# Six-axis collaborative robot arm with gripper

**Who needs it, and why**
- Small factories and machine shops that buy from a catalogue. They want to load machines and stack boxes beside people, without a robot specialist.
- We sell arm, two-finger gripper and mounting plate as a set. The control box exists.

**Arm targets**
- 20 kg at the tool face, 1750 mm reach
- Returns to a position within 0.1 mm
- No axis slower than 100°/s; wrist axes at least 180°/s
- Base and tool axes turn at least 300° each way
- Holds full load at full reach without a time limit, and when power fails
- Arm, gripper and plate under 80 kg
- IP65 from base to tool face; no cables or screw heads outside above the foot
- Feels contact forces up to 150 N at the tool
- Its state can be seen from all sides

**Gripper targets**
- Parts up to 5 kg and 140 mm wide, with twice the grip needed at a friction of 0.5
- Keeps its grip when power fails
- Comes off within five minutes with one hand tool

**Must fit**
- Our column: four M8 threads on a 225 mm square
- Customers' tables: six M10 threads on a 210 mm circle, two 8 mm pins on a 220 mm circle
- Tools to ISO 9409-1-80-6-M8
- Control box: 48 V DC, 18 A continuous, 40 A for one second; a 24 V signal output, 0.2 A; RS-485

**Standards**
- ISO 10218-1, ISO/TS 15066

**Volume, cost and making**
- 1,500 a year
- Build cost aim: €14,000 without control box
- We are a robot builder with our own foundry and machine shop. We cannot flare thin tube, and our lathes cannot swing large off-centre castings.

---

## What 20 kg at 1750 mm asks of each axis

The reach divides into an 862 mm upper arm, a 728.7 mm forearm and a 159.3 mm wrist step: 1750 mm together. The payload alone puts 20 × 9.81 × 1.75 = 343 N m on the shoulder. The arm's own weight nearly doubles that. The loads below are estimates, to be tested.

| Axis | Stretched load | Gear, rated / peak | Motor, rated × 101 | Brake × 101 |
|---|---|---|---|---|
| Shoulder | 660 N m | 345 / 738 | 707 | 1010 |
| Elbow | 270 N m | 178 / 433 | 313 | 505 |
| Wrist 1 | 53 N m | 52 / 107 | 81 | 121 |

The brakes hold the load, and so do the elbow's and wrist's motors by their ratings. The shoulder motor has only 707 / 660 = 1.07 times an estimated load, which doesn't yet show that it holds without end. The gears are above their life rating and below their repeatable peak. A larger gear would widen the 180 mm housings and add mass. Gear life therefore stays open: the mean torque of customers' work cycles must be worked out, and a gear whose life rating it exceeds must grow. The base axis uses the shoulder's joint and carries no gravity torque. Wrists 2 and 3 use wrist 1's joint with shorter levers.

## Choices that shape the arm

| Question | Chosen | Alternative, and why it loses |
|---|---|---|
| Gear | Strain wave, 101:1 | Planetary: one arcminute of play is 1750 × 0.00029 = 0.51 mm at the tool |
| Joint sizes | Three | One: a large joint's bought units weigh 10.0 kg, a small one's 1.5. Three large ones at the wrist add about 3 × 8.5 × 9.81 × 1.6 = 400 N m, past the shoulder's peak |
| Motor electronics | In each joint | In the control box: 18 phase wires, plus brakes and encoders, would cross the base joint instead of six bus wires |
| Joining links | V clamp under a rubber band | Ring of screws: heads outside, or a flange wider than the housing |
| Arm sections | Turned tubes | Castings: a die and core over 660 mm long for the upper arm alone |
| Gripper | Parallel links | Sliding jaws: about 80 mm of guide travel each side, exposed to swarf |

## One cartridge, three sizes

Each joint is built and tested on the bench, then screwed into its housing. From the output inward come the gear with its crossed roller bearing, a frameless motor, the brake, the encoders and the drive board. One encoder reads the motor and one the output, so gear wind-up is measured.

The shaft is hollow. A tube pressed into the output flange runs through it and guards the wires, with a bore of 22, 18 or 11.5 mm. An aluminium bridge and a 0.5 mm silicone pad lead the transistors' heat into the motor carrier. Large and medium joints share one board design, which serves the cost aim.

## Closing a seam without visible screws

Two clamp halves draw the lips of neighbouring links together. In the large size, two M6 screws at 10 kN each, a 20° cone and a friction of 0.15 give 2π × 10 / (tan 28.5° + 0.15) = 91 kN. Faces and flanks then hold about 1800 N m, against the gear's 738.

The other flank is flat. The base housing is too large for our lathes, and a disc cutter finishes a flat flank in one pass. One dowel clocks the joint. Three looser ones bear only if a crash makes it slip.

Caps and lids snap into service windows over the drive boards. O-rings and lip seals close the arm, and a membrane vent in the base floor lets it breathe.

## Arm sections and foot

The upper tube has a 7 mm wall. It is 150 mm across and flares to 180 mm at the shoulder. We can't flare thin tube, so it is turned from thick seamless stock, which makes at least 14 kg of chips. That is wasteful, but needs no forming tool.

A milled shoulder housing would start as a block of 220 × 230 × 180 mm, about 25 kg. At 1,500 a year, gravity dies with sand cores are the cheaper way.

Six M10 screws hold the foot. At 738 N m of tilt, the hardest-loaded one sees 4 × 738 / (6 × 0.21) = 2.3 kN. The 20 mm plate adapts this pattern to the column. A light ring runs right round the base.

## Six wires through six joints

Two AWG18 wires a pole carry 9 A each, which matches the 18 A supply. Behind the elbow, a 10 A fuse allows AWG22. A twisted pair carries RS-485. The wires are tied on both sides of each joint and twist freely between the ties. A two-turn slack coil in each arm tube gives room to plug the next housing before it is closed.

## Feeling, changing and gripping

Six beams, 14 mm wide and 4 mm thick, join the tool flange to the last joint and carry gauges for 400 N and 100 N m. Soft silicone fills the windows between them.

The gripper's steel spigot is drawn into the changer by two M6 cone-point screws. A sprung bolt carries it while they are slack.

A gear motor turns an M8 screw, whose nut works both fingers. With 1800 N on the nut, each shut pad presses with 900 × 14 × cos 34° / 88 = 119 N. This is the lowest value over the travel, and the controller limits the rest to 120 N. The thread's lead angle is about 3°, below its friction angle, so the grip stays without power. Switch strips between the inner links stop the motor at 10 N.

The screw's free end is a 5.5 mm hexagon. Without power, an open spanner up to 4 mm thick turns it through a slot in the front shell and opens the fingers to a gap of 130 mm. The spanner is to come with the set and be kept within reach of the gripper; it isn't in the parts list yet.

## Pieces and how they are made

| Pieces | Material | Process and what it asks |
|---|---|---|
| Base, housings, forearm root | A356 | Gravity die casting; stock on machined seats |
| Arm tubes | 6061-T6 | Turning all over |
| Clamps, output flanges, force sensor | 7075-T6 | Turning, then drilling or milling |
| Motor carriers, tool flange, changer | 6061-T6 | Turning, then drilling or milling |
| Motor shafts | 42CrMo4 | Turning, induction hardening, grinding |
| Caps, lids, snap rings | PC-ABS | Moulding; a cap's barbs are a separate ring, as no slide reaches under its dome |
| Light ring | PC | Moulding |
| Gripper links, fingers, shells | 6061-T6 | Milling from bar or plate |
| Lever rollers | 100Cr6 | Turning, hardening, grinding |
| Joint and tube bands | EPDM | Pressed in a mould |
| Finger pads | NBR | Die cutting |

Gears, motors, brakes, encoder rings, bearings, lip seals, O-rings and connectors are bought.

People work beside the arm, so no outside edge stays sharp. The plate has a 1 mm bevel round both faces. On the tool flange, changer, yoke, shells, links, fingers and fingertips, a sprung deburring cutter follows the edges as the last cut and breaks them by 0.5 mm.

## Building and opening it

Cartridges go into their housings first. The arm then grows from the foot, and each harness is tied and plugged while its ends are in reach. The three wrists and tool flange go on as one group. Covers follow, then the bands, once the clamps have been tightened again after running in. For service, a plastic wedge lifts a cover off, and a peeled band exposes the clamp.

## Check against the brief

The model that follows lacks the spanner, the two new board layouts and the hand release for wide grips called for below, and its release waits for them.

- **Payload and reach:** 1750 mm met. With its centre at the tool face, 20 kg at rest is below every gear's peak. At full stretch the shoulder has only 738 - 660 = 78 N m left to accelerate with. Strength to be tested.
- **Repeatability:** to be tested.
- **Speed:** met by the joints' ratings: 120, 120 and 150°/s, wrists 210°/s. A full-load lift at full stretch and 100°/s takes 660 × 1.75 / 48 = 24 A before losses, so it must fit the one-second supply limit of 40 A. The current over the whole lift, with losses and acceleration, is still to be worked out.
- **Turning range:** met, 360° each way, limited by the controller, as there are no hard stops. The elbow can't fold flat, as the wrist meets the upper arm first.
- **Holding:** missed without a time limit, as the larger drive board's shunts overheat. The brakes suffice, with a least margin of 1010 / 660 = 1.5. The shoulder motor needs a heat run in its closed joint, and a longer stack if it fails. Gear life at full stretch is not shown, and is the main mechanical weakness.
- **Mass:** not shown. The budget is 69.6 kg; an estimate from the pieces is nearer 73 kg, too close to the limit of 80 for a guess. All pieces and wires are to be weighed.
- **IP65:** to be tested. The gripper itself is open at its links.
- **No outside cables or screw heads:** met on the arm; the gripper shows some screw heads.
- **Contact sensing:** to be tested; the range suffices. 20 kg and 150 N of contact make 196 + 150 = 346 N, where gauges for 200 N would allow only 5 kg. The 400 N range leaves 54 N for the flange, which weighs about 7 N. Sideways at the ends of the shut fingertips, 0.34 m below the sensor, 150 N makes 51 N m, and a 5 kg part adds 5 × 9.81 × 0.34 = 17 N m. The 100 N m range leaves 32 N m for the gripper's own weight. Small forces read more coarsely over so wide a range.
- **Visible state:** a full ring, but without lamps over 28° at the back; to be tested.
- **Gripper:** 164 mm opening met. Grip is 119 N before losses in the pins, against 98 N; to be tested. A full stroke takes 3.3 s. A hand caught in a power cut would stay caught by the self-locking screw, so a spanner can turn it. The spanner comes from the side, as the screw's free end points at the hand. At a thread friction of 0.15, loosening takes 1800 × 0.0036 × tan(9.8° - 3.2°) = 0.75 N m, or 9 N on an 80 mm spanner, before the gearhead's drag. One turn opens the pads by about 17 mm. At a gap of 130 mm the nut comes down onto the spanner, and beyond it covers the hexagon. A hand caught beside a wide part would so stay caught; a release for these widths is still to be worked out. The force on the spanner is to be tested.
- **Grip without power:** to be tested.
- **Tool change:** one 3 mm key; time to be tested.
- **Interfaces:** met for the column (four M8 on a 225 mm square), the table (six M10 on a 210 mm circle, two 8 mm pins on 220 mm) and the tool face (six M8 on an 80 mm circle), and for the control box's 48 V, 24 V and RS-485. Whether full-load work averages under 18 A is to be tested.
- **Standards:** not shown, and open while a hand can stay caught at wide gaps. A risk assessment and the reliability of the safety functions are to be worked out, and contact forces and pressures measured.
- **Cost and volume:** not costed against the €14,000. Prices of the bought units and our machine hours at 1,500 a year are needed first. Three joint sizes, the shared board, die castings and tubes without forming tools serve it.

Two boards are not ready. By estimate, the larger drive board's shunts reach about 240 °C against a limit of 150, and one pad on the tool board about 180 °C. Both need a new layout and a heat test. To be worked out are the shunts' resistance and number, and the copper that leads the heat away from them and from the pad.

design.py (build123d, millimetres) builds the pieces and their assembly, and ends with product, the parts list, where each made piece names the folder of its shop programs. Its other words: bodies: what moves as one, the first standing still; joins: how the copies of a body hold; joints: a tree, each at 0 in the pose drawn; stops: copies that meet at the end of a range; loops: pins that close a linkage; couples: gears, screws, belts and cables; springs: their two ends; order: each copy with the way it comes from, and how far; show: about six seconds of the product at work; stands: false if it is held, hung or bolted down; mounted: what a wall, door or bench holds; yearly: how many are made in a year; spec: the ratings, loads, sizes and flows of such a product; drives: what moves each axis; tools: tool points with their payload; unit: two parts of one bought reducer or screw; harnesses: wires and cables with their ends, holds and runs, cut to length. Part 1 of 4:

FILE: design.py
"""Six-axis collaborative arm, 20 kg payload and 1750 mm reach, with a two-finger gripper, on its pedestal plate."""
from functools import cache
from math import asin, cos, degrees, hypot, radians, sin, sqrt, tan
from types import SimpleNamespace

from build123d import *


class Sizes(SimpleNamespace):
    """A named set of sizes."""

    __hash__ = object.__hash__


# Axes and pose
SHOULDER_HEIGHT, UPPER_ARM, FOREARM = 236.3, 862, 728.7
WRIST_OFFSET, WRIST_STEP, TOOL_REACH = 201, 159.3, 154.3
UPPER_ARM_OFFSET = 260
FOREARM_RISE = 9  # degrees above level
RATIO, TRAVEL = 101, 360  # strain wave gear with its ring as output; degrees each way

# Metric screws: pitch, clearance hole, counterbore, countersink
PITCH = {2: 0.4, 2.5: 0.45, 3: 0.5, 4: 0.7, 5: 0.8, 6: 1, 8: 1.25, 10: 1.5}
CLEAR = {2: 2.4, 2.5: 2.9, 3: 3.4, 4: 4.5, 5: 5.5, 6: 6.6, 8: 9, 10: 11}
HEAD = {2: 4.2, 2.5: 5, 3: 6, 4: 7.5, 5: 9, 6: 10.5, 8: 14, 10: 17}
SINK = 2.24
GLUE_GAP, SLIP, PRESS = 0.02, 0.03, 0.02  # on the radius
SQUEEZE = 0.8  # what is left of an O-ring's cord
FINE_CORD, CORNER_GROOVE = 1, 1.4  # the thin O-rings, and the chamfer that squeezes one into a corner
RAMP, RAMP_DEPTH = 30, 1.5  # the cone that leads an O-ring into its bore: degrees from the axis, and its depth at a motor carrier
DOWEL_FIT, DOWEL_FREE = 0.05, 0.2  # over the dowel's size: the one hole that clocks a joint, and the others
BOARD = 1.6

# The three joint sizes. z runs from the housing's mouth inward, x toward its branch
LARGE = Sizes(
    name="Large", axes=(1, 2), r=90, depth=130, wall=8, band=2, cord=2, edge=0.6,
    face=-11, rim=73, neck=68, lip=4, flank=20, flat_lip=5.5, pilot=50, pilot_len=7, dowel=8, dowel_len=32, dowel_out=10,
    clamp_width=18, clamp_screw=6, clamp_len=25, clamp_at=79.5, clamp_seat=12,
    gear=40, gear_r=85, ring_r=66, pitch_r=51, ring_z=4, gear_z=7, gear_end=54, brim=5, roller=9, wave=16, seal=7,
    gear_screw=6, gear_len=65, gear_circle=79, out_screw=6, out_len=20, out_circle=59, tie_screw=3, tie_len=6,
    shaft=35, shaft_bore=27, bearing=47, circlip=(34, 1.5, 2.3), shaft_seal=52, seal_width=7, tube=25, tube_bore=22,
    flange=6, collar=71, seat=19, stator=63.5, rotor=36.3, stack_z=62, stack=42, coil=5, back_z=110, lead_r=52, lead_hole=12,
    brake=44, magnet=16, disc=3, brake_screw=4, brake_len=35, post=30, encoder=28, reader=24.3, pole_pairs=64,
    window=40, window_z=67, cap_proud=2.2,
    rated=345, peak=738, speed=120, motor_nm=(7, 9.7), brake_nm=10, motor_amps=25, lift_amps=32, motor_wire="AWG14", lead_pitch=2.4,
    grams=dict(outer=2350, rollers=200, ring=1650, flex=400, wave=500, core=1960, winding=900, rotor=950, brake=940, disc=70, bearing=30, encoder=35))
MEDIUM = Sizes(
    name="Medium", axes=(3,), r=75, depth=113, wall=6, band=1.5, cord=2, edge=0.5,
    face=-8, rim=61, neck=57, lip=3, flank=15, flat_lip=None, pilot=41, pilot_len=7, dowel=6, dowel_len=24, dowel_out=8,
    clamp_width=14, clamp_screw=5, clamp_len=20, clamp_at=66.5, clamp_seat=10,
    gear=32, gear_r=71, ring_r=55, pitch_r=40.5, ring_z=3, gear_z=6, gear_end=45, brim=4, roller=7, wave=13, seal=5,
    gear_screw=5, gear_len=55, gear_circle=66, out_screw=5, out_len=16, out_circle=48.5, tie_screw=3, tie_len=5,
    shaft=30, shaft_bore=22, bearing=42, circlip=(29, 1.5, 2.3), shaft_seal=47, seal_width=7, tube=21, tube_bore=18,
    flange=5, collar=58, seat=17, stator=51, rotor=29.4, stack_z=53, stack=30, coil=4.5, back_z=89, lead_r=43.5, lead_hole=8,
    brake=38, magnet=12.5, disc=2.5, brake_screw=3, brake_len=25, post=25, encoder=28, reader=24.3, pole_pairs=64,
    window=33, window_z=55, cap_proud=2,
    rated=178, peak=433, speed=150, motor_nm=(3.1, 5.7), brake_nm=5, motor_amps=14, lift_amps=16, motor_wire="AWG16", lead_pitch=2,
    grams=dict(outer=1400, rollers=100, ring=1000, flex=210, wave=260, core=910, winding=445, rotor=420, brake=560, disc=45, bearing=26, encoder=38))
SMALL = Sizes(
    name="Small", axes=(4, 5, 6), r=50, depth=82, wall=4, band=1.5, cord=1.5, edge=0.4,
    face=-7.5, rim=38.5, neck=35.5, lip=2.5, flank=15, flat_lip=None, pilot=25.5, pilot_len=5.5, dowel=4, dowel_len=18, dowel_out=5,
    clamp_width=12, clamp_screw=4, clamp_len=16, clamp_at=43, clamp_seat=7.5,
    gear=20, gear_r=45, ring_r=35, pitch_r=25.5, ring_z=1, gear_z=4, gear_end=30, brim=3, roller=4, wave=9, seal=3.5,
    gear_screw=3, gear_len=35, gear_circle=42, out_screw=3, out_len=12, out_circle=30.5, tie_screw=2, tie_len=4,
    shaft=20, shaft_bore=15, bearing=32, circlip=(19.2, 1.2, 1.75), shaft_seal=32, seal_width=4, tube=14, tube_bore=11.5,
    flange=3.5, collar=38.5, seat=10, stator=34, rotor=19.5, stack_z=36.5, stack=15, coil=3.5, back_z=56, lead_r=28.5, lead_hole=5,
    brake=25.5, magnet=8.5, disc=1.5, brake_screw=2.5, brake_len=20, post=18, encoder=17.5, reader=13.5, pole_pairs=32,
    window=22, window_z=36, cap_proud=1.4,
    rated=52, peak=107, speed=210, motor_nm=(0.8, 1.4), brake_nm=1.2, motor_amps=5, lift_amps=5, motor_wire="AWG20", lead_pitch=1.35,
    grams=dict(outer=390, rollers=20, ring=270, flex=60, wave=70, core=200, winding=110, rotor=85, brake=170, disc=15, bearing=18, encoder=15))
CLAMP_SPLIT = 1
GEAR_PLAY = 0.06
GEAR_SCREWS, FLANGE_HOLES = 12, 16  # every fourth hole of a flange takes a dowel
ROLLERS, BALLS, SLOTS, POLES = 36, 17, 18, 16
BEARING_WIDTH, SPRING_WIDTH, BACK_WALL, BRAKE_HUB = 7, 1.5, 10, 5
GEAR_PILOT, PLATE_RECESS, FLAT, ENCODER_RING, ENCODER_GAP = 2.5, 1.5, 0.8, 3, 1.3
PAD, HUB_RIM, PLATE_RIM = 0.5, 0.8, 3
GUIDE_FLANGE, GUIDE_RIM, GUIDE_FLAT, TONGUE = 3, 1, 0.7, 2

# Drive boards: one for the large and medium joints, one for the small
POWER = Sizes(name="Power", r=54, hole=15, post_r=49, screw=3, lift=8, bridge=45, notch_r=44, notch=10, plug=25, motor_plug=29, tie=18, tongue_angle=55, pegs=[(41.7, 22.1)],
              phases="W U V W U V", sockets=dict(J1=(37, -17), J2=(39, -2), J3=(37, 14), J4=(-9, 32), J5=(15, -27), J6=(23, -9), J7=(-18.5, 28)))
WRIST = Sizes(name="Wrist", r=37, hole=9, post_r=32, screw=2.5, lift=6, bridge=27, notch_r=29, notch=8, plug=17, motor_plug=18, tie=13, tongue_angle=90, pegs=[],
              phases="U V W", sockets=dict(J1=(24, -11), J2=(27, 1), J3=(23, 12.5), J4=(-4, 18), J5=(9, -15), J7=(-19, 25.5)))
LARGE.board = MEDIUM.board = POWER
SMALL.board = WRIST
POST_ANGLES, BRIDGE_ANGLES, BRIDGE_SPAN = (85, -85, -40), (150, -150), 76
BUS_PINS, ENCODER_PINS, BRAKE_PINS = "+48V GND A +48V GND B", "+5V GND MA1 SL1 MA2 SL2", "COIL BRAKE"
SENSOR_PINS, TOOL_PINS, GRIP_PINS = "+3V3 GND SCK MISO CS1 CS2", "AI2 AI3 DI1 DI0 TOOL24V DO1 DO0 GND", "GRIP24V GND GA GB"
MOTOR_LEAD, BRAKE_LEAD, ENCODER_LEAD, THERMISTOR_LEAD = 58, 108, -58, 113  # degrees
THERMISTOR_PINS, THERMISTOR_HOLE = "WINDING GND", 5
GRIP_MOTOR_PINS, SAFETY_PINS = "M1 M2 M3 GND +5V HALL1 HALL2 HALL3", "SAFE{} GND"

for j in (LARGE, MEDIUM, SMALL):
    j.lip_root = j.lip + (j.rim - j.neck) * tan(radians(j.flank))
    j.neck_len = j.clamp_width / 2 + 1.5 if j is SMALL else j.clamp_width / 2 + 1
    j.seat_z = j.gear_end + j.flange
    j.back_end = j.back_z + BACK_WALL
    j.nose_z = j.ring_z + GEAR_PILOT
    j.front_z, j.rear_z = j.nose_z - BEARING_WIDTH, j.back_end - BEARING_WIDTH
    j.wave_z = j.nose_z + 1.5
    j.race_z = j.gear_end - j.brim - 2 - 1.3 * j.roller
    j.brake_end = j.back_end + j.magnet + 3 * j.disc
    j.brake_circle = j.brake - j.brake_screw - 0.5
    j.encoder_z = j.back_end + j.post
    j.board_z = j.encoder_z + BOARD + j.board.lift
    j.board_top = j.board_z + BOARD
    j.tube_z, j.tube_end, j.tube_seat = j.face - j.pilot_len, j.board_top + 1, j.tube / 2 - 0.5
    j.tie_z = j.board_top + j.board.tie
    j.groove_z = j.seat_z + j.seat / 2 - 1
    j.bridge_len = 5 * round((j.board_top + 4.5 - j.back_end) / 5)

# Tube ends: a spigot of the casting, a ring of countersunk screws in blind holes under the band
SHOULDER_END = Sizes(name="Shoulder", r=90, at=110, band=18, bore=84, spigot=30, wall=14, screw=6, length=12, count=16)
ELBOW_END = Sizes(name="Elbow", r=75, at=89, band=15, bore=69, spigot=26, wall=13, screw=5, length=12, count=16)
ROOT_END = Sizes(name="Root", r=75, at=87, band=15, bore=70, spigot=26, wall=12, screw=4, length=10, count=20)
WRIST_END = Sizes(name="Wrist", r=50, at=63, band=15, bore=45, spigot=24, wall=11.5, screw=4, length=10, count=10)
TUBE_BAND, SCREW_SUNK, SPIGOT_SEAL = 1, 0.35, 6
SPIGOT_NOSE, SPIGOT_STEP = 11, 0.5  # the seal sits on a thinner nose, and so passes the screw holes untouched
TUBE_REACH = 470  # so far the bore follows the outside from the wide end, and from there on it is straight
# Tubes: (radius, distance from the first axis, blend radius) at each bend of the flare
UPPER_TUBE = Sizes(wall=7, length=UPPER_ARM, ends=(SHOULDER_END, ELBOW_END), flare=((90, 153, 10), (80, 188, 180), (75, 240, 600)))
FORE_TUBE = Sizes(wall=6, length=FOREARM, ends=(ROOT_END, WRIST_END), flare=((75, 126, 40), (63, 175, 200), (57, 238, 500), (53, 520, 2000), (50, 628, 400)))

# Housings: a knee with a blue cap or a tee with a slanted lid; the branch ends in a tube's spigot or a clamp neck
SHOULDER_LID = Sizes(height=66, slant=20, thick=3, window=72, land=7.5)
WRIST_LID = Sizes(height=39, slant=18, thick=2.5, window=40, land=6.5)
LID_CATCH = (2, 3)  # width and height of the cut that faces a land from behind, for the barbs
LID_PEG, LID_PEG_LEN, LID_PEG_OUT, LID_PEG_HOLE = 2.5, 3, 6, 3  # clocks an oval lid, from outside its seal
HOUSINGS = {
    1: Sizes(j=LARGE, lid=SHOULDER_LID, end=None, face=UPPER_ARM_OFFSET - LARGE.depth + LARGE.face),
    2: Sizes(j=LARGE, lid=None, end=SHOULDER_END, face=0),
    3: Sizes(j=MEDIUM, lid=None, end=ELBOW_END, face=0),
    4: Sizes(j=SMALL, lid=None, end=WRIST_END, face=0),
    5: Sizes(j=SMALL, lid=None, end=None, face=WRIST_STEP - SMALL.depth + SMALL.face),
    6: Sizes(j=SMALL, lid=WRIST_LID, end=None, face=WRIST_STEP - SMALL.depth + SMALL.face)}
FOREARM_OFFSET = WRIST_OFFSET - WRIST_STEP
ROOT_FACE = UPPER_ARM_OFFSET - FOREARM_OFFSET - MEDIUM.depth + MEDIUM.face
BANDS = {1: 21, 2: 26, 3: 16, 4: 15, 5: 15, 6: 15}
BAND_GAP = 0.5
THROAT, HEEL, CHEEK = 0.06, 1.05, 0.4  # bend radii, as parts of the barrel's radius
CAP_SUNK, CAP_GAP, CAP_BEVEL, SKIRT, DRAFT = 1.3, 0.004, 0.11, 1.2, tan(radians(1.3))
BARBS, BARB, BARB_LEDGE, BARB_PLAY, BARB_LEN, BARB_WIDTH, SNAP_TAB, SNAP_SPAN = 4, 0.5, 0.4, 0.15, 2.6, 8, 5, 25
# Half of a cap's outline, in barrel radii, one radius from a point half a radius behind the knee's centre
CAP_OUTLINE = ((1.51, 0), (1.46, 0.28), (1.29, 0.55), (0.96, 0.71), (0.54, 0.72), (0, 0.59), (-0.5, 0.42), (-0.9, 0.19), (-1.01, 0))
STOCK, TIE_BAR = 1.5, 5

# Pedestal plate and base; the column under the plate is left out
PLATE, PLATE_SIDE, PLATE_CORNER, PLATE_TURN, PLATE_HOLES = 20, 280, 15, -4, 225
BASE_R, BASE_RIM, BASE_TOP, BASE_WAIST, BASE_TURN = 122.5, 20, 75.3, (103.5, 47), 5
BASE_CIRCLE, BASE_SCREWS, BASE_SEAT = 105, 6, 17
POCKET_IN, POCKET_R, POCKET_Z, POCKET_FLARE = 94, 14, 28, 48
BASE_ROOM, BASE_ROOF, FLOOR_R, FLOOR, FLOOR_SEAL, FLOOR_CIRCLE = 86, 66, 97, 2, 1, 92
VENT_AT, VENT_HOLE, VENT_R, VENT_GROOVE = (40, 0), 5, 6.5, (8, 2)
FLOOR_RECESS = FLOOR + FLOOR_SEAL + 0.5
SOCKET_Z, SOCKET_FACE, SOCKET_THREAD, SOCKET_SEAT = 36, 100, 20, 30
EARTH_AT, TIE_POST_AT = (-42, 45), (7.5, 58)
LIGHT_HEIGHT, LIGHT_R, LIGHT_WALL, LIGHT_LIP = 10, 90.5, 3, LARGE.rim + 0.2
LIGHT_IN, LIGHT_OUT, LIGHT_GAP, LIGHT_HOLE, LIGHT_SOCKET, LIGHT_SCREWS = 74, 86, 14, 78, 110, (30, 150, 270)

# Tool flange: ISO 9409-1-80-6-M8, in the frame of the sixth joint
TOOL_FACE, TOOL_TOP = SMALL.depth - TOOL_REACH, -BANDS[6]
TOOL_CIRCLE, TOOL_RECESS, TOOL_RECESS_DEPTH, TOOL_PIN = 40, 25, 6, 8
TOOL_SOCKET_Z, TOOL_SOCKET_FACE, TOOL_POCKET, TOOL_SPOT = TOOL_FACE + 19, 44, (32, 17), 22
TOOL_ROOM, TOOL_FLOOR = 34, TOOL_FACE + 17
SENSOR_R, SENSOR_Z, SENSOR_RING, SENSOR_CIRCLE, SENSOR_SEAL = 46.5, -23.5, 4, 42.5, 40
SENSOR_HUB, SENSOR_RIM, SENSOR_BEAMS, SENSOR_BEAM, SENSOR_FILLET = 28.5, 38.5, 6, 14, 1.5
TOOL_BOARD_R, TOOL_BOARD_EDGE, TOOL_POST, TOOL_TIE_POST = 32.5, -13, 8, 28
TOOL_POSTS = ((28, 0), (2, 28), (2, -28), (0, 5))  # the last one carries the tie post
TOOL_SOCKETS = dict(J1=(1.5, -3), J2=(-9, 0), J3=(-8.5, -17), J4=(17, -17))

# Gripper, from the tool face down; x across the fingers
GRIP_TURN = 20
CHANGER_R, CHANGER, CHANGER_SEAL, CHANGER_CIRCLE, SPIGOT_R, SPIGOT_TOP, LOCK_Z = 36, 14, 2, 18, 24, -4, -8.5
FOAM_FREE = 1.5  # foam is so many times thicker than its gap
LATCH, LATCH_Y, LATCH_TRAVEL = (15, 8, 4), 1 - CHANGER_R, 4.5
CHANGER_TOP, SPIGOT_WALL, SPIGOT_FLOOR, SPIGOT_FOOT, SPIGOT_CIRCLE, SPIGOT_SCREWS = TOOL_RECESS_DEPTH - 0.3, 4, -13.5, -18, 13.5, (75, 180, 285)
BOLT, BOLT_NECK, BOLT_STUB, BOLT_TIP, BOLT_BORE, BOLT_HOLE, KEYHOLE, STOP_PIN_Y = 7, 5, 2.5, 27, 6, 32, 7.4, 10
DRAW_SCREW, DRAW_ANGLES, DRAW_Z, DRAW_SEAT, DRAW_LIFT = (6, 12), (40, 140), -8.3, 6.5, 0.3  # a cone seat lies lower than its screw by the lift
LOCK_SPRING = dict(wire=0.5, outer=4, active_coils=9, free_length=14.5, fitted_length=BOLT_HOLE + 0.6 - BOLT_TIP + BOLT_BORE)  # 4.7 N shut, 12 N pressed
CONTACT_X, CONTACT_Z, CONTACT_D, CONTACT_HEAD, CONTACT_PEG = 11.5, SPIGOT_TOP + 1.5, 8, (15, 3), 6
# The contact blocks of flange, changer and gripper: the height of each one's seat, lower end and upper end
FLANGE_CONTACTS = (TOOL_FLOOR - TOOL_FACE - CONTACT_HEAD[1], TOOL_RECESS_DEPTH, TOOL_FLOOR - TOOL_FACE)
CHANGER_CONTACTS, GRIP_CONTACTS = (TOOL_RECESS_DEPTH - CONTACT_HEAD[1], CONTACT_Z, TOOL_RECESS_DEPTH), (SPIGOT_FLOOR, SPIGOT_FLOOR - 4, CONTACT_Z)
YOKE_TOP, YOKE_BRIDGE, YOKE_R, YOKE_FLAT, EAR_Z, EAR_R, EAR_SCREW_Y = -CHANGER - CHANGER_SEAL, -30, 43, 40, -48, 27, 10.5
EAR_COVER, EAR_COVER_Z, EAR_WALL, EAR_TAPER = (36, 50, 15), -47, 1.5, 20
BODY_TOP, BODY_NECK, BODY_HEAD, BODY_END, BODY_HALF, BODY_ROOM = -33, 30, 42, -170, 21, 18
SHELL_SCREWS = ((25, -41), (-25, -41), (0, -147.5))
OUTER_PIVOT, INNER_PIVOT, LINK, LINK_ANGLE, LEVER = (24, -129), (10.7, -151.5), 88, 34, 14
LINK_WIDTH, OUTER_THICK, INNER_THICK, FORK, PIN = 20, 13, 10, 12, 4
OUTER_FORK, INNER_FORK, LEVER_FORK, LEVER_FORK_BACK = (10 - LINK, -11 - LINK), (23 - LINK, -10 - LINK), (-12, 16), 3
INNER_WEB, INNER_WEB_END = 2.5, 9 - LINK
LINK_PAD, LINK_PAD_TO = 1.5, 72
LINK_PAD_FROM, SAFETY_SWITCH, SAFETY_LEAD, SAFETY_HOLE = 5, 0.5, 8, (14, 13.5)
GROMMET, GROMMET_BORE, GROMMET_RIM = 5, 1.9, 6.4
KNUCKLE, FLUTE, FLUTE_FROM, FLUTE_TO = 13, (8, 1), 22, 72
PIVOT_BUSH, ROLLER = 5.5, 7
GUARD, GUARD_FROM, GUARD_TO, GUARD_WIDTH = 2, 36, 98, 21
TIP_X, TIP_TOP, TIP_END, TIP_WIDTH, TIP_PLATE, TIP_PAD, TIP_SCREWS = -4.5, -10, -48, 25, 4, 2, (-23, -37)
NUT_HEIGHT, OVERTRAVEL, MOTOR_PLATE, MOTOR_PLATE_SCREW, GRIP_POST, GRIP_POST_AT = 14, 1, 8, 22.5, 55, ((16.5, -13), (-16.5, 13))
MOTOR_D, GEARHEAD_LEN, MOTOR_LEN, MOTOR_CIRCLE = 32, 32, 17, 13  # a flat outer-rotor motor on a two-stage gearhead, in catalogue sizes
THRUST_D, THRUST_HEIGHT, THRUST_FLOOR, SPINDLE_COLLAR, MOTOR_PILOT = 16, 5, 2.5, 2.5, 1.5
MOTOR_FACE = THRUST_FLOOR + THRUST_HEIGHT + SPINDLE_COLLAR + MOTOR_PILOT
RELEASE_HEX, RELEASE_SLOT = (5.5, 5), 26  # the hexagon on the spindle's free end, across flats and long, and the width of the spanner's slot
SPINDLE_THREAD_Z = THRUST_FLOOR - 0.5 - MOTOR_FACE  # where the journal ends and the thread begins
STROKE = LEVER * sin(radians(LINK_ANGLE))
SHUT = LEVER * sin(radians(LINK_ANGLE) + asin((INNER_PIVOT[0] + TIP_X - TIP_PLATE - TIP_PAD) / LINK))  # the nut's rise when the pads meet
MOTOR_PLATE_Z = OUTER_PIVOT[1] + NUT_HEIGHT / 2 + STROKE + OVERTRAVEL
GRIP_BOARD, GRIP_NOTCH, GRIP_BOARD_Z = (41, 34), (-17.5, 0), MOTOR_PLATE_Z + MOTOR_PLATE + GRIP_POST
GRIP_SOCKETS = dict(J1=(14, -3.5), J2=(-2, 0), J3=(16, 13), J4=(-16, -13))


def frame(origin, z, x):
    return Location(Plane(origin, x_dir=x, z_dir=z))


def polar(r, angle, z=0):
    return Vector(r * cos(radians(angle)), r * sin(radians(angle)), z)


def around(count, first=0):
    return [first + k * 360 / count for k in range(count)]


X, Y, Z = Vector(1, 0, 0), Vector(0, 1, 0), Vector(0, 0, 1)
FLIP = Rot(180, 0, 0)
ALONG_FOREARM = Vector(0, -cos(radians(FOREARM_RISE)), sin(radians(FOREARM_RISE)))
SHOULDER_AT = Z * (PLATE + SHOULDER_HEIGHT)
ROOT_AT = SHOULDER_AT + Z * UPPER_ARM - X * FOREARM_OFFSET
WRIST_AT = ROOT_AT + ALONG_FOREARM * FOREARM
CENTRE = {  # where each housing's two axes cross
    1: frame(SHOULDER_AT, Z, -X),
    2: frame(SHOULDER_AT - X * UPPER_ARM_OFFSET, -X, Z),
    3: frame(SHOULDER_AT - X * UPPER_ARM_OFFSET + Z * UPPER_ARM, -X, -Z),
    4: frame(WRIST_AT, X, -ALONG_FOREARM),
    5: frame(WRIST_AT - X * WRIST_STEP, Y, X),
    6: frame(WRIST_AT - (X + Y) * WRIST_STEP, Z, Y)}
MOUTH = {n: CENTRE[n] * Pos(0, 0, -h.j.depth) for n, h in HOUSINGS.items()}
ROOT = frame(ROOT_AT, X, ALONG_FOREARM)
BASE = Pos(0, 0, PLATE) * Rot(0, 0, BASE_TURN)
BASE_FACE = SHOULDER_HEIGHT - LARGE.depth + LARGE.face
ON_TOOL_FACE = Pos(0, 0, TOOL_FACE) * Rot(0, 0, GRIP_TURN - 90)
GRIPPER = MOUTH[6] * ON_TOOL_FACE
EAR = frame((YOKE_FLAT, 0, EAR_COVER_Z), X, Y)
BRANCH = frame((0, 0, 0), X, Z)  # along a housing's branch
DIAGONAL = frame((0, 0, 0), Z - X, Z + X)  # out through a knee's cap


# ---------------------------------------------------------------- sketches and holes

def corners(points):
    """The corners of an outline; a third number chamfers that corner."""
    out = []
    for k, (r, z, *cut) in enumerate(points):
        for near in (points[k - 1], points[(k + 1) % len(points)]) if cut else ():
            far = hypot(near[0] - r, near[1] - z)
            out.append((r + (near[0] - r) * cut[0] / far, z + (near[1] - z) * cut[0] / far))
        if not cut:
            out.append((r, z))
    return out


def half_section(points):
    """The sketch of (radius, z) points, to revolve about z."""
    with BuildSketch(Plane.XZ) as sketch:
        Polygon(*corners(points), align=None)
    return sketch.sketch


def turned(points):
    with BuildPart() as part:
        revolve(half_section(points), Axis.Z)
    return part.part


def band_of(inner, outer, z0, z1):
    return [(inner, z0), (outer, z0), (outer, z1), (inner, z1)]


def ring(inner, outer, z0, z1):
    return turned(band_of(inner, outer, z0, z1))


def rounded(points, plane=Plane.XY):
    """The sketch of an outline; a third number rounds that corner."""
    with BuildSketch(plane) as sketch:
        Polygon(*(p[:2] for p in points), align=None)
        for u, v, *radius in points:
            if radius:
                fillet(sketch.vertices().sort_by_distance((u, v, 0))[0], radius[0])
    return sketch.sketch


def both_sides(points):
    return [*points, *((-p[0], *p[1:]) for p in reversed(points))]


def sector(inner, outer, middle, span):
    with BuildSketch() as sketch:
        with BuildLine():
            arcs = [CenterArc((0, 0), r, middle - span / 2, span) for r in (inner, outer)]
            for end in (0, 1):
                Line(arcs[0] @ end, arcs[1] @ end)
        make_face()
    return sketch.sketch


def seal_groove(r, z, cord, bore):
    """An O-ring groove about z in an outside radius r, running with z, for a seal against the bore."""
    return [(r, z - 0.7 * cord), (bore - SQUEEZE * cord, z - 0.7 * cord), (bore - SQUEEZE * cord, z + 0.7 * cord), (r, z + 0.7 * cord)]


def plain(at, along, d, depth, **more):
    return Sizes(**{**dict(at=Vector(at), along=Vector(along), d=d, depth=depth, pitch=0, ream=False, head=None, sink=0, blind=False), **more})


def tapped(at, along, m, depth, blind=True):
    return plain(at, along, m, depth, pitch=PITCH[m], blind=blind)


def counterbored(at, along, m, depth, head_depth):
    return plain(at, along, CLEAR[m], depth, head=(HEAD[m], head_depth))


def moved(place, holes):
    return [Sizes(**{**vars(h), "at": (place * Pos(h.at)).position, "along": (place * Pos(h.along)).position - place.position}) for h in holes]


def bores(holes):
    """What the holes take away: threads at their major diameter, with the drill's run-out below."""
    cutters = []
    for h in holes:
        side = [(h.d / 2, -0.5)]
        if h.head:
            side = [(h.head[0] / 2, -0.5), (h.head[0] / 2, h.head[1]), (h.d / 2, h.head[1])]
        if h.sink:
            side = [(h.sink / 2 + 0.5, -0.5), (h.d / 2, (h.sink - h.d) / 2)]
        side.append((h.d / 2, h.depth))
        if h.blind:
            drill = (h.d - h.pitch - 0.3 * h.ream) / 2
            side += [(drill, h.depth)] * (drill < h.d / 2) + [(drill, h.depth + (2 * h.pitch or 0.6))]
        cutters.append(Plane(h.at, z_dir=h.along).location * turned([(0, -0.5), *side, (0, side[-1][1])]))
    return cutters


# ---------------------------------------------------------------- the skin of the housings

def quarter_round(rows):
    """A quarter of a barrel through three rows of control points: straight with two in a row, bent with three."""
    arc = (1, sqrt(0.5), 1)
    return Face.make_bezier_surface(rows, [[p * q for q in (arc if len(rows[0]) == 3 else (1, 1))] for p in arc])


def bend_faces(r, throat, heel, down, out, sides):
    """A square bend from -z to +x whose radius grows from the throat (side -1) to the heel (side 1)."""
    turn = lambda u: (heel + throat) / 2 + (heel - throat) / 2 * u / r
    faces = []
    for side in sides:
        for y in (r, -r):
            quarter = ((0, y), (side * r, y), (side * r, 0))
            faces.append(quarter_round([[(-u, v, -down), (-u, v, u - turn(u))] for u, v in quarter]))
            faces.append(quarter_round([[(-u, v, u - turn(u)), (-u, v, u), (turn(u) - u, v, u)] for u, v in quarter]))
            faces.append(quarter_round([[(turn(u) - u, v, u), (out, v, u)] for u, v in quarter]))
    return faces


def closed(faces):
    """The solid inside a skin, with its open ends shut by flat faces."""
    skin = Shell(faces)
    edges = [e for f in skin.faces() for e in f.edges()]
    rims = Wire.combine([e for e in edges if sum(e.is_same(other) for other in edges) == 1])
    return Solid(Shell([*skin.faces(), *map(Face, rims)])).fix()


def knee(r, down, out, inset=0):
    return closed(bend_faces(r - inset, r * THROAT + inset, r * HEEL - inset, down, out, (1, -1)))


def lid_place(lid):
    """The underside of a tee's lid."""
    return Pos(0, 0, lid.height) * Rot(0, -lid.slant, 0) * Pos(0, 0, -lid.thick)


def tee(r, down, out, lid, inset=0):
    throat, cheek, r = r * THROAT * 0.8 + inset, r * CHEEK, r - inset
    low = bend_faces(r, throat, 2 * cheek - throat, down, out, (-1,))
    back = [quarter_round([[(x, v, -down), (x, v, down)] for x, v in ((0, y), (-r, y), (-r, 0))]) for y in (r, -r)]
    cheeks = [Face(Wire([Edge.make_line((0, y, -cheek), (0, y, cheek)), *(Edge.make_tangent_arc((cheek, y, 0), -X, (0, y, z)) for z in (cheek, -cheek))])) for y in (r, -r)]
    whole = closed([*low, *(f.mirror(Plane.XY) for f in low), *back, *cheeks])
    return whole - lid_place(lid) * Pos(0, 0, -lid.land - STOCK if inset else 0) * Solid.make_cylinder(4 * r, 4 * r)


def neck_flank(j, face):
    """The back of a neck's lip. On the large size it is flat, so that one pass of a disc cutter finishes it on the base housing, which no lathe here swings"""
    return [(j.neck, face - (j.flat_lip or j.lip_root)), (j.rim, face - (j.flat_lip or j.lip))]


def neck_section(j, face, stock=0):
    """A clamp neck that ends at z = face, with the pilot's bore; with stock, as it is cast."""
    root, cored = face - j.neck_len, j.pilot - STOCK
    if stock:
        return [(cored, root - 1), (j.r - 1, root - 1), (j.r - 1, root + 1), (j.rim + stock, root + 2 * stock), (j.rim + stock, face + stock), (cored, face + stock)]
    return [(cored, root - 1), (j.neck, root - 1), *neck_flank(j, face), (j.rim, face),
            (j.pilot, face, j.edge), (j.pilot, face - j.pilot_len - 0.5), (cored, face - j.pilot_len - 0.5)]


def spigot_section(end, stock=0):
    inner, r, tip = end.bore - end.wall, end.bore - SLIP, end.at + end.spigot
    if stock:
        return [(inner, end.at - 1), (end.r - 1, end.at - 1), (end.r - 1, end.at + 1), (r + stock, end.at + stock), (r + stock, tip + stock), (inner, tip + stock)]
    nose = r - SPIGOT_STEP
    return [(inner, end.at - 1), (r, end.at - 1), (r, tip - SPIGOT_NOSE), (nose, tip - SPIGOT_NOSE), *seal_groove(nose, tip - SPIGOT_SEAL, 2, end.bore - SPIGOT_STEP), (nose, tip, 1), (inner, tip)]


def dowel_holes(j, face):
    """The pilot centres a joint and one dowel clocks it. The other three stand free, and bear only if a crash makes the clamped faces slip"""
    return [plain(polar(j.out_circle, a, face), -Z, j.dowel + (DOWEL_FREE if a else DOWEL_FIT), j.dowel_out + 0.5, ream=not a, blind=True) for a in around(4)]


def spigot_holes(end):
    depth = end.length - (end.r - TUBE_BAND - SCREW_SUNK - end.bore) + 1.5 * PITCH[end.screw]
    return [tapped(polar(end.bore, a, end.at + end.band / 2), polar(-1, a), end.screw, depth) for a in around(end.count, 180 / end.count)]


def branch_of(j, end=None, face=0):
    """Where a branch's barrel ends, where its room ends, and the radius of the way through."""
    if end:
        return end.at, max(end.at - j.wall - 3, j.r * (1 + THROAT) + 1), end.bore - end.wall
    return face - j.neck_len, max(face - j.neck_len - 2 * j.wall, j.r * (1 + THROAT) + 1), j.pilot - STOCK


def tie_at(j, end=None, face=0):
    """Where the harness is tied to the tongue in a branch, in the branch's frame."""
    return Vector(0.53 * end.bore if end else 0, 0, branch_of(j, end, face)[1] + TIE_BAR)


def tie_bar(j, end=None, face=0):
    """A round bar cast across a branch, with a tongue for a cable tie"""
    reach = branch_of(j, end, face)[2] * (0.8 if end else 1) + 4
    with BuildPart() as bar:
        with Locations((0, 0, -TIE_BAR - 1.5)):
            Cylinder(TIE_BAR / 2, 2 * reach, rotation=(90, 0, 0))
        revolve(half_section(band_of(0, 2, -TIE_BAR - 1.5, 3)), Axis.Z)
    return Pos(tie_at(j, end, face) + X * (3.7 + j.tube_bore / 16)) * bar.part


def window_of(h):
    """A housing's service window: its frame at the inner edge, its radius, and the height of its land."""
    if h.lid:
        return lid_place(h.lid) * Pos(0, 0, -h.lid.land), h.lid.window, h.lid.land - 1.4 * h.j.cord
    return DIAGONAL * Pos(0, 0, h.j.window_z), h.j.window, h.j.cord


def ramp_foot(h):
    """The height at which the lead-in of a cap's seal bore ends, just over the fitted seal."""
    return window_of(h)[2] + 1.1 * h.j.cord


def lid_peg(lid):
    """Between two barbs, from the middle of the window."""
    return polar(lid.window + LID_PEG_OUT, 180 / BARBS)


def skirt_radius(window):
    """A cover's skirt in its window; the wide moulding scatters more, and has more play."""
    return window - (0.55 if window > 50 else 0.2)


def seal_bore(j, window):
    return skirt_radius(window) + SQUEEZE * j.cord + 0.1


def cap_rays(r, grow):
    """Lines from behind a knee's centre through a cap's outline."""
    outline = Edge.make_spline([*map(Vector, CAP_OUTLINE), *(Vector(x, -y) for x, y in CAP_OUTLINE[-2:0:-1])], periodic=True)
    return [Axis((0, 0, -r / 2), outline @ ((k + 8.5) / 32 % 1) * (1 + grow) + Z).located(DIAGONAL) for k in range(32)]


def through(rings):
    return Solid.make_loft([Wire([Edge.make_spline(points, periodic=True, parameters=list(range(len(points) + 1)))]) for points in rings], ruled=True)


def cap_section(r, grow, far):
    return [ray.position + ray.direction * (far * r / ray.direction.dot(DIAGONAL.z_axis.direction)) for ray in cap_rays(r, grow)]


@cache
def cap_cone(r, grow=0):
    """All that lies within a cap's outline."""
    return through([cap_section(r, grow, far) for far in (0.45, 1.7)])


def cap_rim(j, grow, proud):
    skin = knee(j.r, 2 * j.r, 3 * j.r, -proud)
    return [max((p for p, _ in skin.find_intersection_points(ray)), key=ray.direction.dot) for ray in cap_rays(j.r, grow)]


@cache
def cap_bevel(j):
    """The outer and inner edge of the bevel round a cap, and the inner one carried on past its crown."""
    high = cap_rim(j, -1.4 * CAP_BEVEL, 1.35 * j.cap_proud)
    return [cap_rim(j, 0, 0.2), high, [p.project_to_plane(Plane(DIAGONAL).offset(1.15 * j.r)) for p in high]]


@cache
def cap_crown(j):
    return DIAGONAL.inverse() * (knee(j.r, 2 * j.r, 3 * j.r, -j.cap_proud) & through([cap_section(j.r, 0, 0.45), *cap_bevel(j)]))


@cache
def housing_skin(n, stock=0):
    h, j = HOUSINGS[n], HOUSINGS[n].j
    out = branch_of(j, h.end, h.face)[0]
    if h.lid:
        return tee(j.r, j.depth + stock, out, Sizes(**{**vars(h.lid), "thick": h.lid.thick - stock}))
    return knee(j.r, j.depth + stock, out) - (cap_cone(j.r, CAP_GAP) - knee(j.r, 2 * j.r, 3 * j.r, CAP_SUNK + 0.1))


@cache
def housing_room(n):
    """The room inside a housing as the sand core leaves it"""
    h, j = HOUSINGS[n], HOUSINGS[n].j
    branch = (j, h.end, h.face)
    out, room, way = branch_of(*branch)
    place, window, _ = window_of(h)
    seat, sleeve = j.seat_z - j.depth, j.seat_z + j.seat - j.depth
    with BuildPart() as core:
        add(tee(j.r, j.depth, room, h.lid, j.wall) if h.lid else knee(j.r, j.depth, room, j.wall))
        if not h.lid:
            add(place * ring(0, 1.5 * j.r, 0, j.r), mode=Mode.SUBTRACT)
        revolve(half_section(band_of(0, j.r - 1, -j.depth - 1, sleeve)), Axis.Z, mode=Mode.SUBTRACT)
        revolve(half_section([(0, -j.depth - 5), (j.gear_r - STOCK, -j.depth - 5), (j.gear_r - STOCK, seat - STOCK), (j.collar - STOCK, seat - STOCK),
                              (j.collar - STOCK, sleeve + 1), (0, sleeve + 1)]), Axis.Z)
        add(BRANCH * ring(0, way, room - 1, out + 36))
        add(place * ring(0, window - STOCK, -1 - STOCK * bool(h.lid), 0.45 * j.r))
        add(BRANCH * tie_bar(*branch), mode=Mode.SUBTRACT)
    return core.part


def housing_holes(n):
    h, j = HOUSINGS[n], HOUSINGS[n].j
    grip = j.gear_z + j.gear_len - j.seat_z + 2 * PITCH[j.gear_screw]
    return ([tapped(polar(j.gear_circle, a, j.seat_z - j.depth), Z, j.gear_screw, grip) for a in around(GEAR_SCREWS, 15)]
            + moved(BRANCH, spigot_holes(h.end) if h.end else dowel_holes(j, h.face))
            + (moved(lid_place(h.lid), [plain(lid_peg(h.lid), -Z, LID_PEG_HOLE, LID_PEG_LEN, blind=True)]) if h.lid else []))


@cache
def make_housing(n):
    """The cast housing of joint n, about the point where its two axes cross."""
    h, j = HOUSINGS[n], HOUSINGS[n].j
    place, window, land = window_of(h)
    bore, collar, seat, gland = j.gear_r + GEAR_PLAY, j.collar + GEAR_PLAY, j.seat_z - j.depth, seal_bore(j, window)
    slope, (catch, under) = tan(radians(RAMP)), LID_CATCH
    with BuildPart() as housing:
        add(housing_skin(n))
        add(BRANCH * turned(spigot_section(h.end) if h.end else neck_section(j, h.face)))
        add(housing_room(n), mode=Mode.SUBTRACT)
        revolve(half_section([(0, -j.depth - 1), (bore + j.edge + 1, -j.depth - 1), (bore, j.edge - j.depth), (bore, seat), (collar + RAMP_DEPTH * slope, seat),
                              (collar, seat + RAMP_DEPTH), (collar, seat + j.seat + 0.5), (0, seat + j.seat + 0.5)]), Axis.Z, mode=Mode.SUBTRACT)
        add(place * turned([(0, -0.5), (window, -0.5), (window, land), (gland, land), (gland, 0.4 * j.r), (0, 0.4 * j.r)]), mode=Mode.SUBTRACT)
        if h.lid:  # a lead-in for the seal, and the face that the barbs catch behind
            add(place * turned([(0, h.lid.land - j.edge), (gland, h.lid.land - j.edge), (gland + j.edge + 1, h.lid.land + 1), (0, h.lid.land + 1)]), mode=Mode.SUBTRACT)
            add(place * ring(0, window + catch, -under, 0), mode=Mode.SUBTRACT)
        else:  # the seal's lead-in runs out in the heel
            add(place * Pos(0, 0, ramp_foot(h)) * turned([(0, 0), (gland, 0), (gland + 4 * j.cord * slope, 4 * j.cord), (0, 4 * j.cord)]), mode=Mode.SUBTRACT)
        if n == 1:  # the seat of the wide shoulder band
            add(BRANCH * ring(j.r - j.band, j.r + 1, h.face - j.face - BANDS[2], h.face), mode=Mode.SUBTRACT)
        add(bores(housing_holes(n)), mode=Mode.SUBTRACT)
    return housing.part


@cache
def root_skin():
    return knee(MEDIUM.r, ROOT_FACE - MEDIUM.neck_len, ROOT_END.at)


@cache
def root_room():
    neck, spigot = branch_of(MEDIUM, face=ROOT_FACE), branch_of(MEDIUM, ROOT_END)
    with BuildPart() as core:
        add(knee(MEDIUM.r, neck[1], spigot[1], MEDIUM.wall))
        for place, (out, room, way) in ((FLIP, neck), (BRANCH, spigot)):
            add(place * ring(0, way, room - 1, out + 36))
        add([FLIP * tie_bar(MEDIUM, face=ROOT_FACE), BRANCH * tie_bar(MEDIUM, ROOT_END)], mode=Mode.SUBTRACT)
    return core.part


def root_holes():
    return moved(FLIP, dowel_holes(MEDIUM, ROOT_FACE)) + moved(BRANCH, spigot_holes(ROOT_END))


def make_forearm_root():
    with BuildPart() as root:
        add(root_skin())
        add([FLIP * turned(neck_section(MEDIUM, ROOT_FACE)), BRANCH * turned(spigot_section(ROOT_END))])
        add(root_room(), mode=Mode.SUBTRACT)
        add(bores(root_holes()), mode=Mode.SUBTRACT)
    return root.part


def skirt_section(j, window, step, top=0, end=0):
    """The skirt of a cap or lid, from the window's edge; the seal lies under its step"""
    r, wide = skirt_radius(window), seal_bore(j, window) - 0.5
    above = [(wide, step), (wide + (top - step) * DRAFT, top)] if top else []
    return [(r + end * DRAFT, end), (r + step * DRAFT, step), *above, (r - SKIRT - (top or step) * DRAFT, top or step), (r - SKIRT - end * DRAFT, end)]


def barbs(window):
    """Rigid, on a wall that gives inward. Their ledges catch behind the window's edge at z = 0: about 100 N put a cover on, and a plastic wedge under its rim levers them off one at a time"""
    root, crest, span = skirt_radius(window) - 0.3, window + BARB, degrees(BARB_WIDTH / window)
    with BuildPart() as barb:
        revolve(half_section([(root, -BARB_LEN), (crest, -BARB - 0.3), (crest, BARB_LEDGE - BARB - BARB_PLAY), (window + BARB_LEDGE, -BARB_PLAY), (root, -BARB_PLAY)]), Axis.Z, span)
    return [Rot(0, 0, a - span / 2) * barb.part for a in around(BARBS)]


def make_snap_ring(window):
    """A cap's barbs, each on a free span between two tabs that are solvent-welded into the skirt. No slide reaches under the dome, so it is moulded apart"""
    r = skirt_radius(window)
    tab, span = r - SKIRT - GLUE_GAP, 360 / BARBS - degrees(SNAP_SPAN / window)
    with BuildPart() as one_tab:
        revolve(half_section([(tab - SKIRT, -BARB_LEN), (r - 0.5, -BARB_LEN), (r - 0.5, 0), (tab, 0), (tab - SNAP_TAB * DRAFT, SNAP_TAB),
                              (tab - SKIRT + SNAP_TAB * DRAFT, SNAP_TAB), (tab - SKIRT, 0)]), Axis.Z, span)
    with BuildPart() as part:
        revolve(half_section(band_of(r - SKIRT, r, -BARB_LEN, 0)), Axis.Z)
        add([*barbs(window), *(Rot(0, 0, a - span / 2) * one_tab.part for a in around(BARBS, 180 / BARBS))])
    return part.part


@cache
def cap_skirt(j):
    return (Pos(0, 0, j.window_z) * turned(skirt_section(j, j.window, 2.4 * j.cord, 0.3 * j.r))) & (DIAGONAL.inverse() * knee(j.r, 2 * j.r, 3 * j.r, 0.3))


@cache
def make_cap(j):
    """The blue cap on a knee's heel."""
    with BuildPart() as cap:
        add(cap_crown(j))
        add(DIAGONAL.inverse() * knee(j.r, 2 * j.r, 3 * j.r, CAP_SUNK), mode=Mode.SUBTRACT)
        add(cap_skirt(j))
    return cap.part


@cache
def make_lid(n):
    """The slanted lid of a tee, from its underside."""
    j, lid = HOUSINGS[n].j, HOUSINGS[n].lid
    with BuildPart() as part:
        with BuildSketch():
            Ellipse(j.r / cos(radians(lid.slant)) - 0.3, j.r - 0.3)
        extrude(amount=lid.thick)
        fillet(part.edges().sort_by(Axis.Z)[-1], lid.thick - 0.5)
        with Locations((lid_shift(lid), 0, -lid.land)):
            add([turned(skirt_section(j, lid.window, lid.land, end=-BARB_LEN)), *barbs(lid.window)])
        with BuildSketch():
            with Locations(lid_peg(lid) + X * lid_shift(lid)):
                Circle(LID_PEG / 2)
        extrude(amount=-LID_PEG_LEN, taper=2)
    return part.part


def lid_shift(lid):
    """From the middle of a tee's oval top to the middle of its window."""
    return lid.thick * tan(radians(lid.slant))


# ---------------------------------------------------------------- tubes and bands

def tube_ends(tube):
    """Each end of a tube with the frame from which its sizes count."""
    return list(zip(tube.ends, (Pos(), Pos(0, 0, tube.length) * FLIP)))


def tube_holes(tube):
    return [h for end, place in tube_ends(tube) for h in moved(place, [
        plain(polar(end.r - TUBE_BAND, a, end.at + end.band / 2), polar(-1, a), CLEAR[end.screw], tube.wall, sink=SINK * end.screw + 2 * SCREW_SUNK)
        for a in around(end.count, 180 / end.count)])]


def tube_outline(tube):
    """Half of a tube's outline, carried on past its axis and its ends."""
    first, last = tube.ends
    return rounded([(-20, 0), (first.r, 0), *tube.flare, (last.r, tube.length), (-20, tube.length)])


def mouth_section(end):
    """The stepped bore in a tube's end, from its face; a 15 degree ramp leads the seal in."""
    ramp, seal = end.spigot - SPIGOT_NOSE + 0.5, end.bore - SPIGOT_STEP
    return [(0, -1), (end.bore + 1, -1), (end.bore, 1), (end.bore, ramp), (seal, ramp + 2), (seal, end.spigot + 1), (seal - 1, end.spigot + 3), (0, end.spigot + 3)]


def tube_wall(tube):
    first, last = tube.ends
    bore, step, start = last.r - tube.wall, tube.wall / 2, first.at + TUBE_REACH
    with BuildSketch() as wall:
        add(tube_outline(tube))
        offset(amount=-tube.wall, mode=Mode.SUBTRACT)
        Polygon((bore, start), (bore + step, start - step), (bore + step, tube.length), (bore, tube.length), align=None)
        Polygon(*band_of(0, first.r + 1, first.at, tube.length - last.at), align=None, mode=Mode.INTERSECT)
    return wall.sketch


def make_tube(tube):
    """Turned all over from thick seamless tube, as no machine here flares a thin one"""
    with BuildPart() as part:
        revolve(Plane.XZ * tube_wall(tube), Axis.Z)
        for end, place in tube_ends(tube):
            add(place * ring(end.r - TUBE_BAND, end.r + 1, end.at - 1, end.at + end.band), mode=Mode.SUBTRACT)
            add(place * Pos(0, 0, end.at) * turned(mouth_section(end)), mode=Mode.SUBTRACT)
        add(bores(tube_holes(tube)), mode=Mode.SUBTRACT)
    return part.part

def band_section(r, thick, width):
    """A band sits on a film of adhesive that peels off for service."""
    return [(r - thick + GLUE_GAP, 0), (r, 0, 0.15), (r, width, 0.15), (r - thick + GLUE_GAP, width)]


def make_joint_band(n):
    return turned(band_section(HOUSINGS[n].j.r, HOUSINGS[n].j.band, BANDS[n] - BAND_GAP))


def make_tube_band(end):
    return turned(band_section(end.r + 0.2, TUBE_BAND + 0.2, end.band))


# ---------------------------------------------------------------- made pieces of a joint, in its frame

def flange_section(j):
    pilot, hub, rim = j.pilot - SLIP, j.pitch_r + 1 - SLIP, j.nose_z + HUB_RIM
    floor, bore = j.front_z - SPRING_WIDTH, j.bearing / 2 + 0.005  # H7: the front bearing floats on its wave spring
    return [(j.tube_seat, j.tube_z), (pilot, j.tube_z, j.edge), *seal_groove(pilot, j.face - j.pilot_len / 2, j.cord, j.pilot), (pilot, j.face),
            (j.rim, j.face, 0.3), (j.rim, j.face + j.lip), (j.neck, j.face + j.lip_root), (j.neck, j.ring_z, 0.3), (hub, j.ring_z), (hub, rim, 0.3),
            (bore, rim, j.edge), (bore, floor), (j.tube_seat, floor, 0.2)]


def out_screw_angles():
    return [a for a in around(FLANGE_HOLES) if a % 90]


def flange_holes(j):
    return ([counterbored(polar(j.out_circle, a, j.face), Z, j.out_screw, j.ring_z - j.face, j.out_screw + 0.5) for a in out_screw_angles()]
            + [plain(polar(j.out_circle, a, j.face), Z, j.dowel, j.ring_z - j.face, ream=True) for a in around(4)])


def drilled(section, holes):
    """A turned piece with its holes."""
    with BuildPart() as part:
        revolve(half_section(section), Axis.Z)
        add(bores(holes), mode=Mode.SUBTRACT)
    return part.part


def make_output_flange(j):
    return drilled(flange_section(j), flange_holes(j))


def clamp_section(j):
    inner, floor, half = j.neck + 0.5, j.rim + 0.5, j.clamp_width / 2
    flank = lambda r: j.lip + (j.rim - r) * tan(radians(j.flank))
    return [(inner, -half, 0.3), (j.r - j.band, -half, 0.3), (j.r - j.band, half, 0.3), (inner, half, 0.3),
            (inner, flank(inner)), (floor, flank(floor)), *((r, -(j.flat_lip or flank(r))) for r in (floor, inner))]


def clamp_holes(j):
    top = sqrt(j.r ** 2 - (j.clamp_at - HEAD[j.clamp_screw] / 2) ** 2) // 1
    return [counterbored((j.clamp_at, top, 0), -Y, j.clamp_screw, top - CLAMP_SPLIT, top - j.clamp_seat),
            tapped((-j.clamp_at, CLAMP_SPLIT, 0), Y, j.clamp_screw, j.clamp_len - j.clamp_seat + 0.5)]


def make_clamp(j):
    """One half of the V clamp that draws a joint's output onto its neighbour.

    The large one has one cone and one flat flank. 10 kN on each screw press the faces with 90 kN; faces and flanks then hold 1800 N m by friction, against the gear's 738.
    """
    with BuildPart() as clamp:
        revolve(half_section(clamp_section(j)), Axis.Z, 180)
        split(bisect_by=Plane((0, CLAMP_SPLIT, 0), z_dir=Y))
        add(bores(clamp_holes(j)), mode=Mode.SUBTRACT)
        with Locations((j.clamp_at, j.clamp_seat, 0)):
            Box(j.r, j.r, HEAD[j.clamp_screw], align=(Align.MIN, Align.MIN, Align.CENTER), mode=Mode.SUBTRACT)
    return clamp.part


def carrier_section(j):
    cup, stack_end, bore, lip = max(j.stator + 3, j.board.r), j.stack_z + j.stack, j.bearing / 2 + 0.005, j.bearing / 2 - 2
    return [(j.ring_r + 1, j.gear_end, CORNER_GROOVE), (j.gear_r, j.gear_end, 0.3), (j.gear_r, j.seat_z, 0.3), (j.collar, j.seat_z), *seal_groove(j.collar, j.groove_z, j.cord, j.collar + GEAR_PLAY),
            (j.collar, j.seat_z + j.seat, j.edge), (cup, j.seat_z + j.seat), (cup, j.back_end, j.edge), (bore, j.back_end, j.edge), (bore, j.rear_z),
            (lip, j.rear_z), (lip, j.back_z, j.edge), (j.stator - 2, j.back_z), (j.stator - 2, stack_end), (j.stator + GLUE_GAP, stack_end),
            (j.stator + GLUE_GAP, j.gear_end + PLATE_RIM, j.edge), (j.ring_r + 1, j.gear_end + PLATE_RIM)]


def carrier_holes(j):
    b = j.board
    return ([plain(polar(j.gear_circle, a, j.gear_end), Z, CLEAR[j.gear_screw], j.flange) for a in around(GEAR_SCREWS, 15)]
            + [counterbored(polar(j.gear_circle, a, j.seat_z), -Z, j.tie_screw, j.flange, j.tie_screw + 0.2) for a in around(2)]
            + [tapped(polar(j.brake_circle, a, j.back_end), -Z, j.brake_screw, BACK_WALL, False) for a in around(3, 30)]
            + [tapped(polar(b.post_r, a, j.back_end), -Z, b.screw, 7) for a in POST_ANGLES + BRIDGE_ANGLES]
            + [plain(polar(j.lead_r, a, j.back_end), -Z, d, BACK_WALL) for a, d in ((MOTOR_LEAD, j.lead_hole), (THERMISTOR_LEAD, THERMISTOR_HOLE))])


def make_motor_carrier(j):
    """The motor's case. The rear bearing lies between its lip and the brake, and takes the wave generator's thrust both ways."""
    return drilled(carrier_section(j), carrier_holes(j))


def seal_plate_section(j):
    back, rim = j.gear_end + PLATE_RECESS, j.gear_end + PLATE_RIM
    front, hub = back - 1.5 - j.seal_width, j.shaft_seal / 2 + 3
    return [(j.shaft_seal / 2, front, j.edge), (hub, front, 0.3), (hub, j.gear_end - 1.5), (j.ring_r + 1 - SLIP, j.gear_end - 1.5, 0.3), (j.ring_r + 1 - SLIP, rim, 0.3),
            (j.ring_r - 2, rim), (j.ring_r - 2, back), (j.shaft / 2 + 3.2, back), (j.shaft / 2 + 3.2, back - 1.5), (j.shaft_seal / 2, back - 1.5)]


def make_seal_plate(j):
    """Keeps the gear's grease from the motor, and centres the gear on the carrier."""
    return turned(seal_plate_section(j))


def shaft_lands(j):
    """What is ground: the front journal (k5), the seal's land and the rear journal (k5), each as radius, from z, to z."""
    journal = j.shaft / 2 + 0.004
    return [(journal, j.front_z - 0.5, j.nose_z + 0.3), (j.shaft / 2 + 2.5, j.wave_z + j.wave, j.stack_z), (journal, j.rear_z, j.back_end + BRAKE_HUB - 1.5)]


def shaft_section(j, stock=0):
    (journal, front, nose), (land, shoulder, _), (_, _, rear) = ((r + stock, z0, z1) for r, z0, z1 in shaft_lands(j))
    r, end, groove, groove_end = j.shaft / 2, j.encoder_z - ENCODER_GAP, j.circlip[0] / 2, j.back_end + j.circlip[1]
    return [(j.shaft_bore / 2, front), (journal, front, j.edge), (journal, nose), (r + 1, nose, 0.3), (r + 1, shoulder), (land - stock - 0.6, shoulder), (land, shoulder + 2 + 3 * stock),
            (land, j.stack_z), (r + 1.5, j.stack_z), (r + 1.5, j.rear_z, 0.3), (journal, j.rear_z),
            (journal, j.back_end - 0.1), (groove, j.back_end - 0.1), (groove, groove_end), (journal, groove_end), (journal, rear), (r - 0.5, rear + 1),
            (r - 0.5, end - ENCODER_RING, 0.3), (r - 1.5, end - ENCODER_RING), (r - 1.5, end, 0.3), (j.shaft_bore / 2, end)]


def shaft_flats(j):
    """The flats that drive the wave generator and the brake disc: distance from the axis, from z, to z."""
    return [(j.shaft / 2 + 1 - FLAT, j.nose_z, j.wave_z + j.wave), (j.shaft / 2 - 0.5 - FLAT, j.back_end + BRAKE_HUB, j.encoder_z - ENCODER_GAP - ENCODER_RING)]


def make_motor_shaft(j):
    with BuildPart() as shaft:
        revolve(half_section(shaft_section(j)), Axis.Z)
        for x, z0, z1 in shaft_flats(j):
            with Locations((x, 0, z0)):
                Box(5, j.shaft, z1 - z0, align=(Align.MIN, Align.CENTER, Align.MIN), mode=Mode.SUBTRACT)
    return shaft.part


def cable_tube_section(j):
    r, floor, step, journal = j.tube / 2, j.front_z - SPRING_WIDTH, j.encoder_z + BOARD + ENCODER_GAP, j.tube_seat - SLIP
    return [(j.tube_bore / 2, j.tube_z, 0.3), (j.tube_seat + PRESS, j.tube_z, 0.3), (j.tube_seat + PRESS, floor), (r, floor),
            (r, step), (journal, step), (journal, j.tube_end, 0.3), (j.tube_bore / 2, j.tube_end, 0.2)]


def make_cable_tube(j):
    """Pressed into the output flange and borne by the cable guide: guards the wires inside the motor shaft and carries the output encoder's ring."""
    return turned(cable_tube_section(j))


def guide_section(j, stock=0):
    spigot, rim, mouth, foot, top = j.board.hole - 0.1, j.board.hole + GUIDE_RIM, j.tube_bore / 2 - 0.2, j.board_z - 1, j.board_top + GUIDE_FLANGE
    return [(j.tube_seat - stock, foot, 0.3), (spigot, foot, 0.3), (spigot, j.board_top), (rim, j.board_top), (rim - 0.1, top),
            (mouth, top, 0.6), (mouth, j.tube_end + 0.3), (j.tube_seat - 1.3 * stock, j.tube_end + 0.3)]


def make_cable_guide(j, stock=0):
    """Bonded in the drive board where the tube's end centres it. It bears that end, and holds the wires off it by its lip and a tie on its tongue."""
    with BuildPart() as guide:
        revolve(half_section(guide_section(j, stock)), Axis.Z)
        with Locations((GUIDE_FLAT + 0.1 - j.board.hole, 0, j.board_top)):
            Box(5, j.tube, 5, align=(Align.MAX, Align.CENTER, Align.MAX), mode=Mode.SUBTRACT)
        with Locations(polar(j.tube_bore / 2 + 0.25 + TONGUE, j.board.tongue_angle, j.board_top + GUIDE_FLANGE)):
            Cone(TONGUE - 0.2, TONGUE - 0.5, j.tie_z + 3 - j.board_top - GUIDE_FLANGE, align=(Align.CENTER, Align.CENTER, Align.MIN))
    return guide.part


def bridge_sketch(b):
    with BuildSketch() as sketch:
        add(sector(b.bridge, b.r, 180, BRIDGE_SPAN))
        fillet(sketch.vertices(), 1.5)
        with Locations(*(polar(b.post_r, a) for a in BRIDGE_ANGLES)):
            Circle(CLEAR[b.screw] / 2, mode=Mode.SUBTRACT)
    return sketch.sketch


def flat_piece(sketch, thickness):
    with BuildPart() as part:
        extrude(sketch, thickness, dir=Z)
    return part.part


def make_heat_bridge(j):
    """Leads the transistors' heat from the board to the carrier."""
    return flat_piece(bridge_sketch(j.board), j.board_z - PAD - j.back_end)


def make_thermal_pad(b):
    return flat_piece(bridge_sketch(b), PAD)


def notch(b, angle):
    return Rot(0, 0, angle) * rounded([(b.notch_r - b.notch / 2, -b.notch / 2, 2), (b.r + 5, -b.notch / 2), (b.r + 5, b.notch / 2), (b.notch_r - b.notch / 2, b.notch / 2, 2)])


def make_drive_board(b):
    with BuildPart() as board:
        with BuildSketch():
            Circle(b.r)
            Circle(b.hole, mode=Mode.SUBTRACT)
            with Locations((-b.hole, 0)):  # the flat that clocks the cable guide
                Rectangle(2 * GUIDE_FLAT, b.hole)
            add([notch(b, a) for a in (MOTOR_LEAD, BRAKE_LEAD, ENCODER_LEAD)], mode=Mode.SUBTRACT)
            with Locations(*(polar(b.post_r, a) for a in POST_ANGLES + BRIDGE_ANGLES)):
                Circle(b.screw / 2 + 0.1, mode=Mode.SUBTRACT)
            for peg in b.pegs:
                with Locations(peg):
                    Circle(0.9, mode=Mode.SUBTRACT)
        extrude(amount=BOARD)
    return board.part
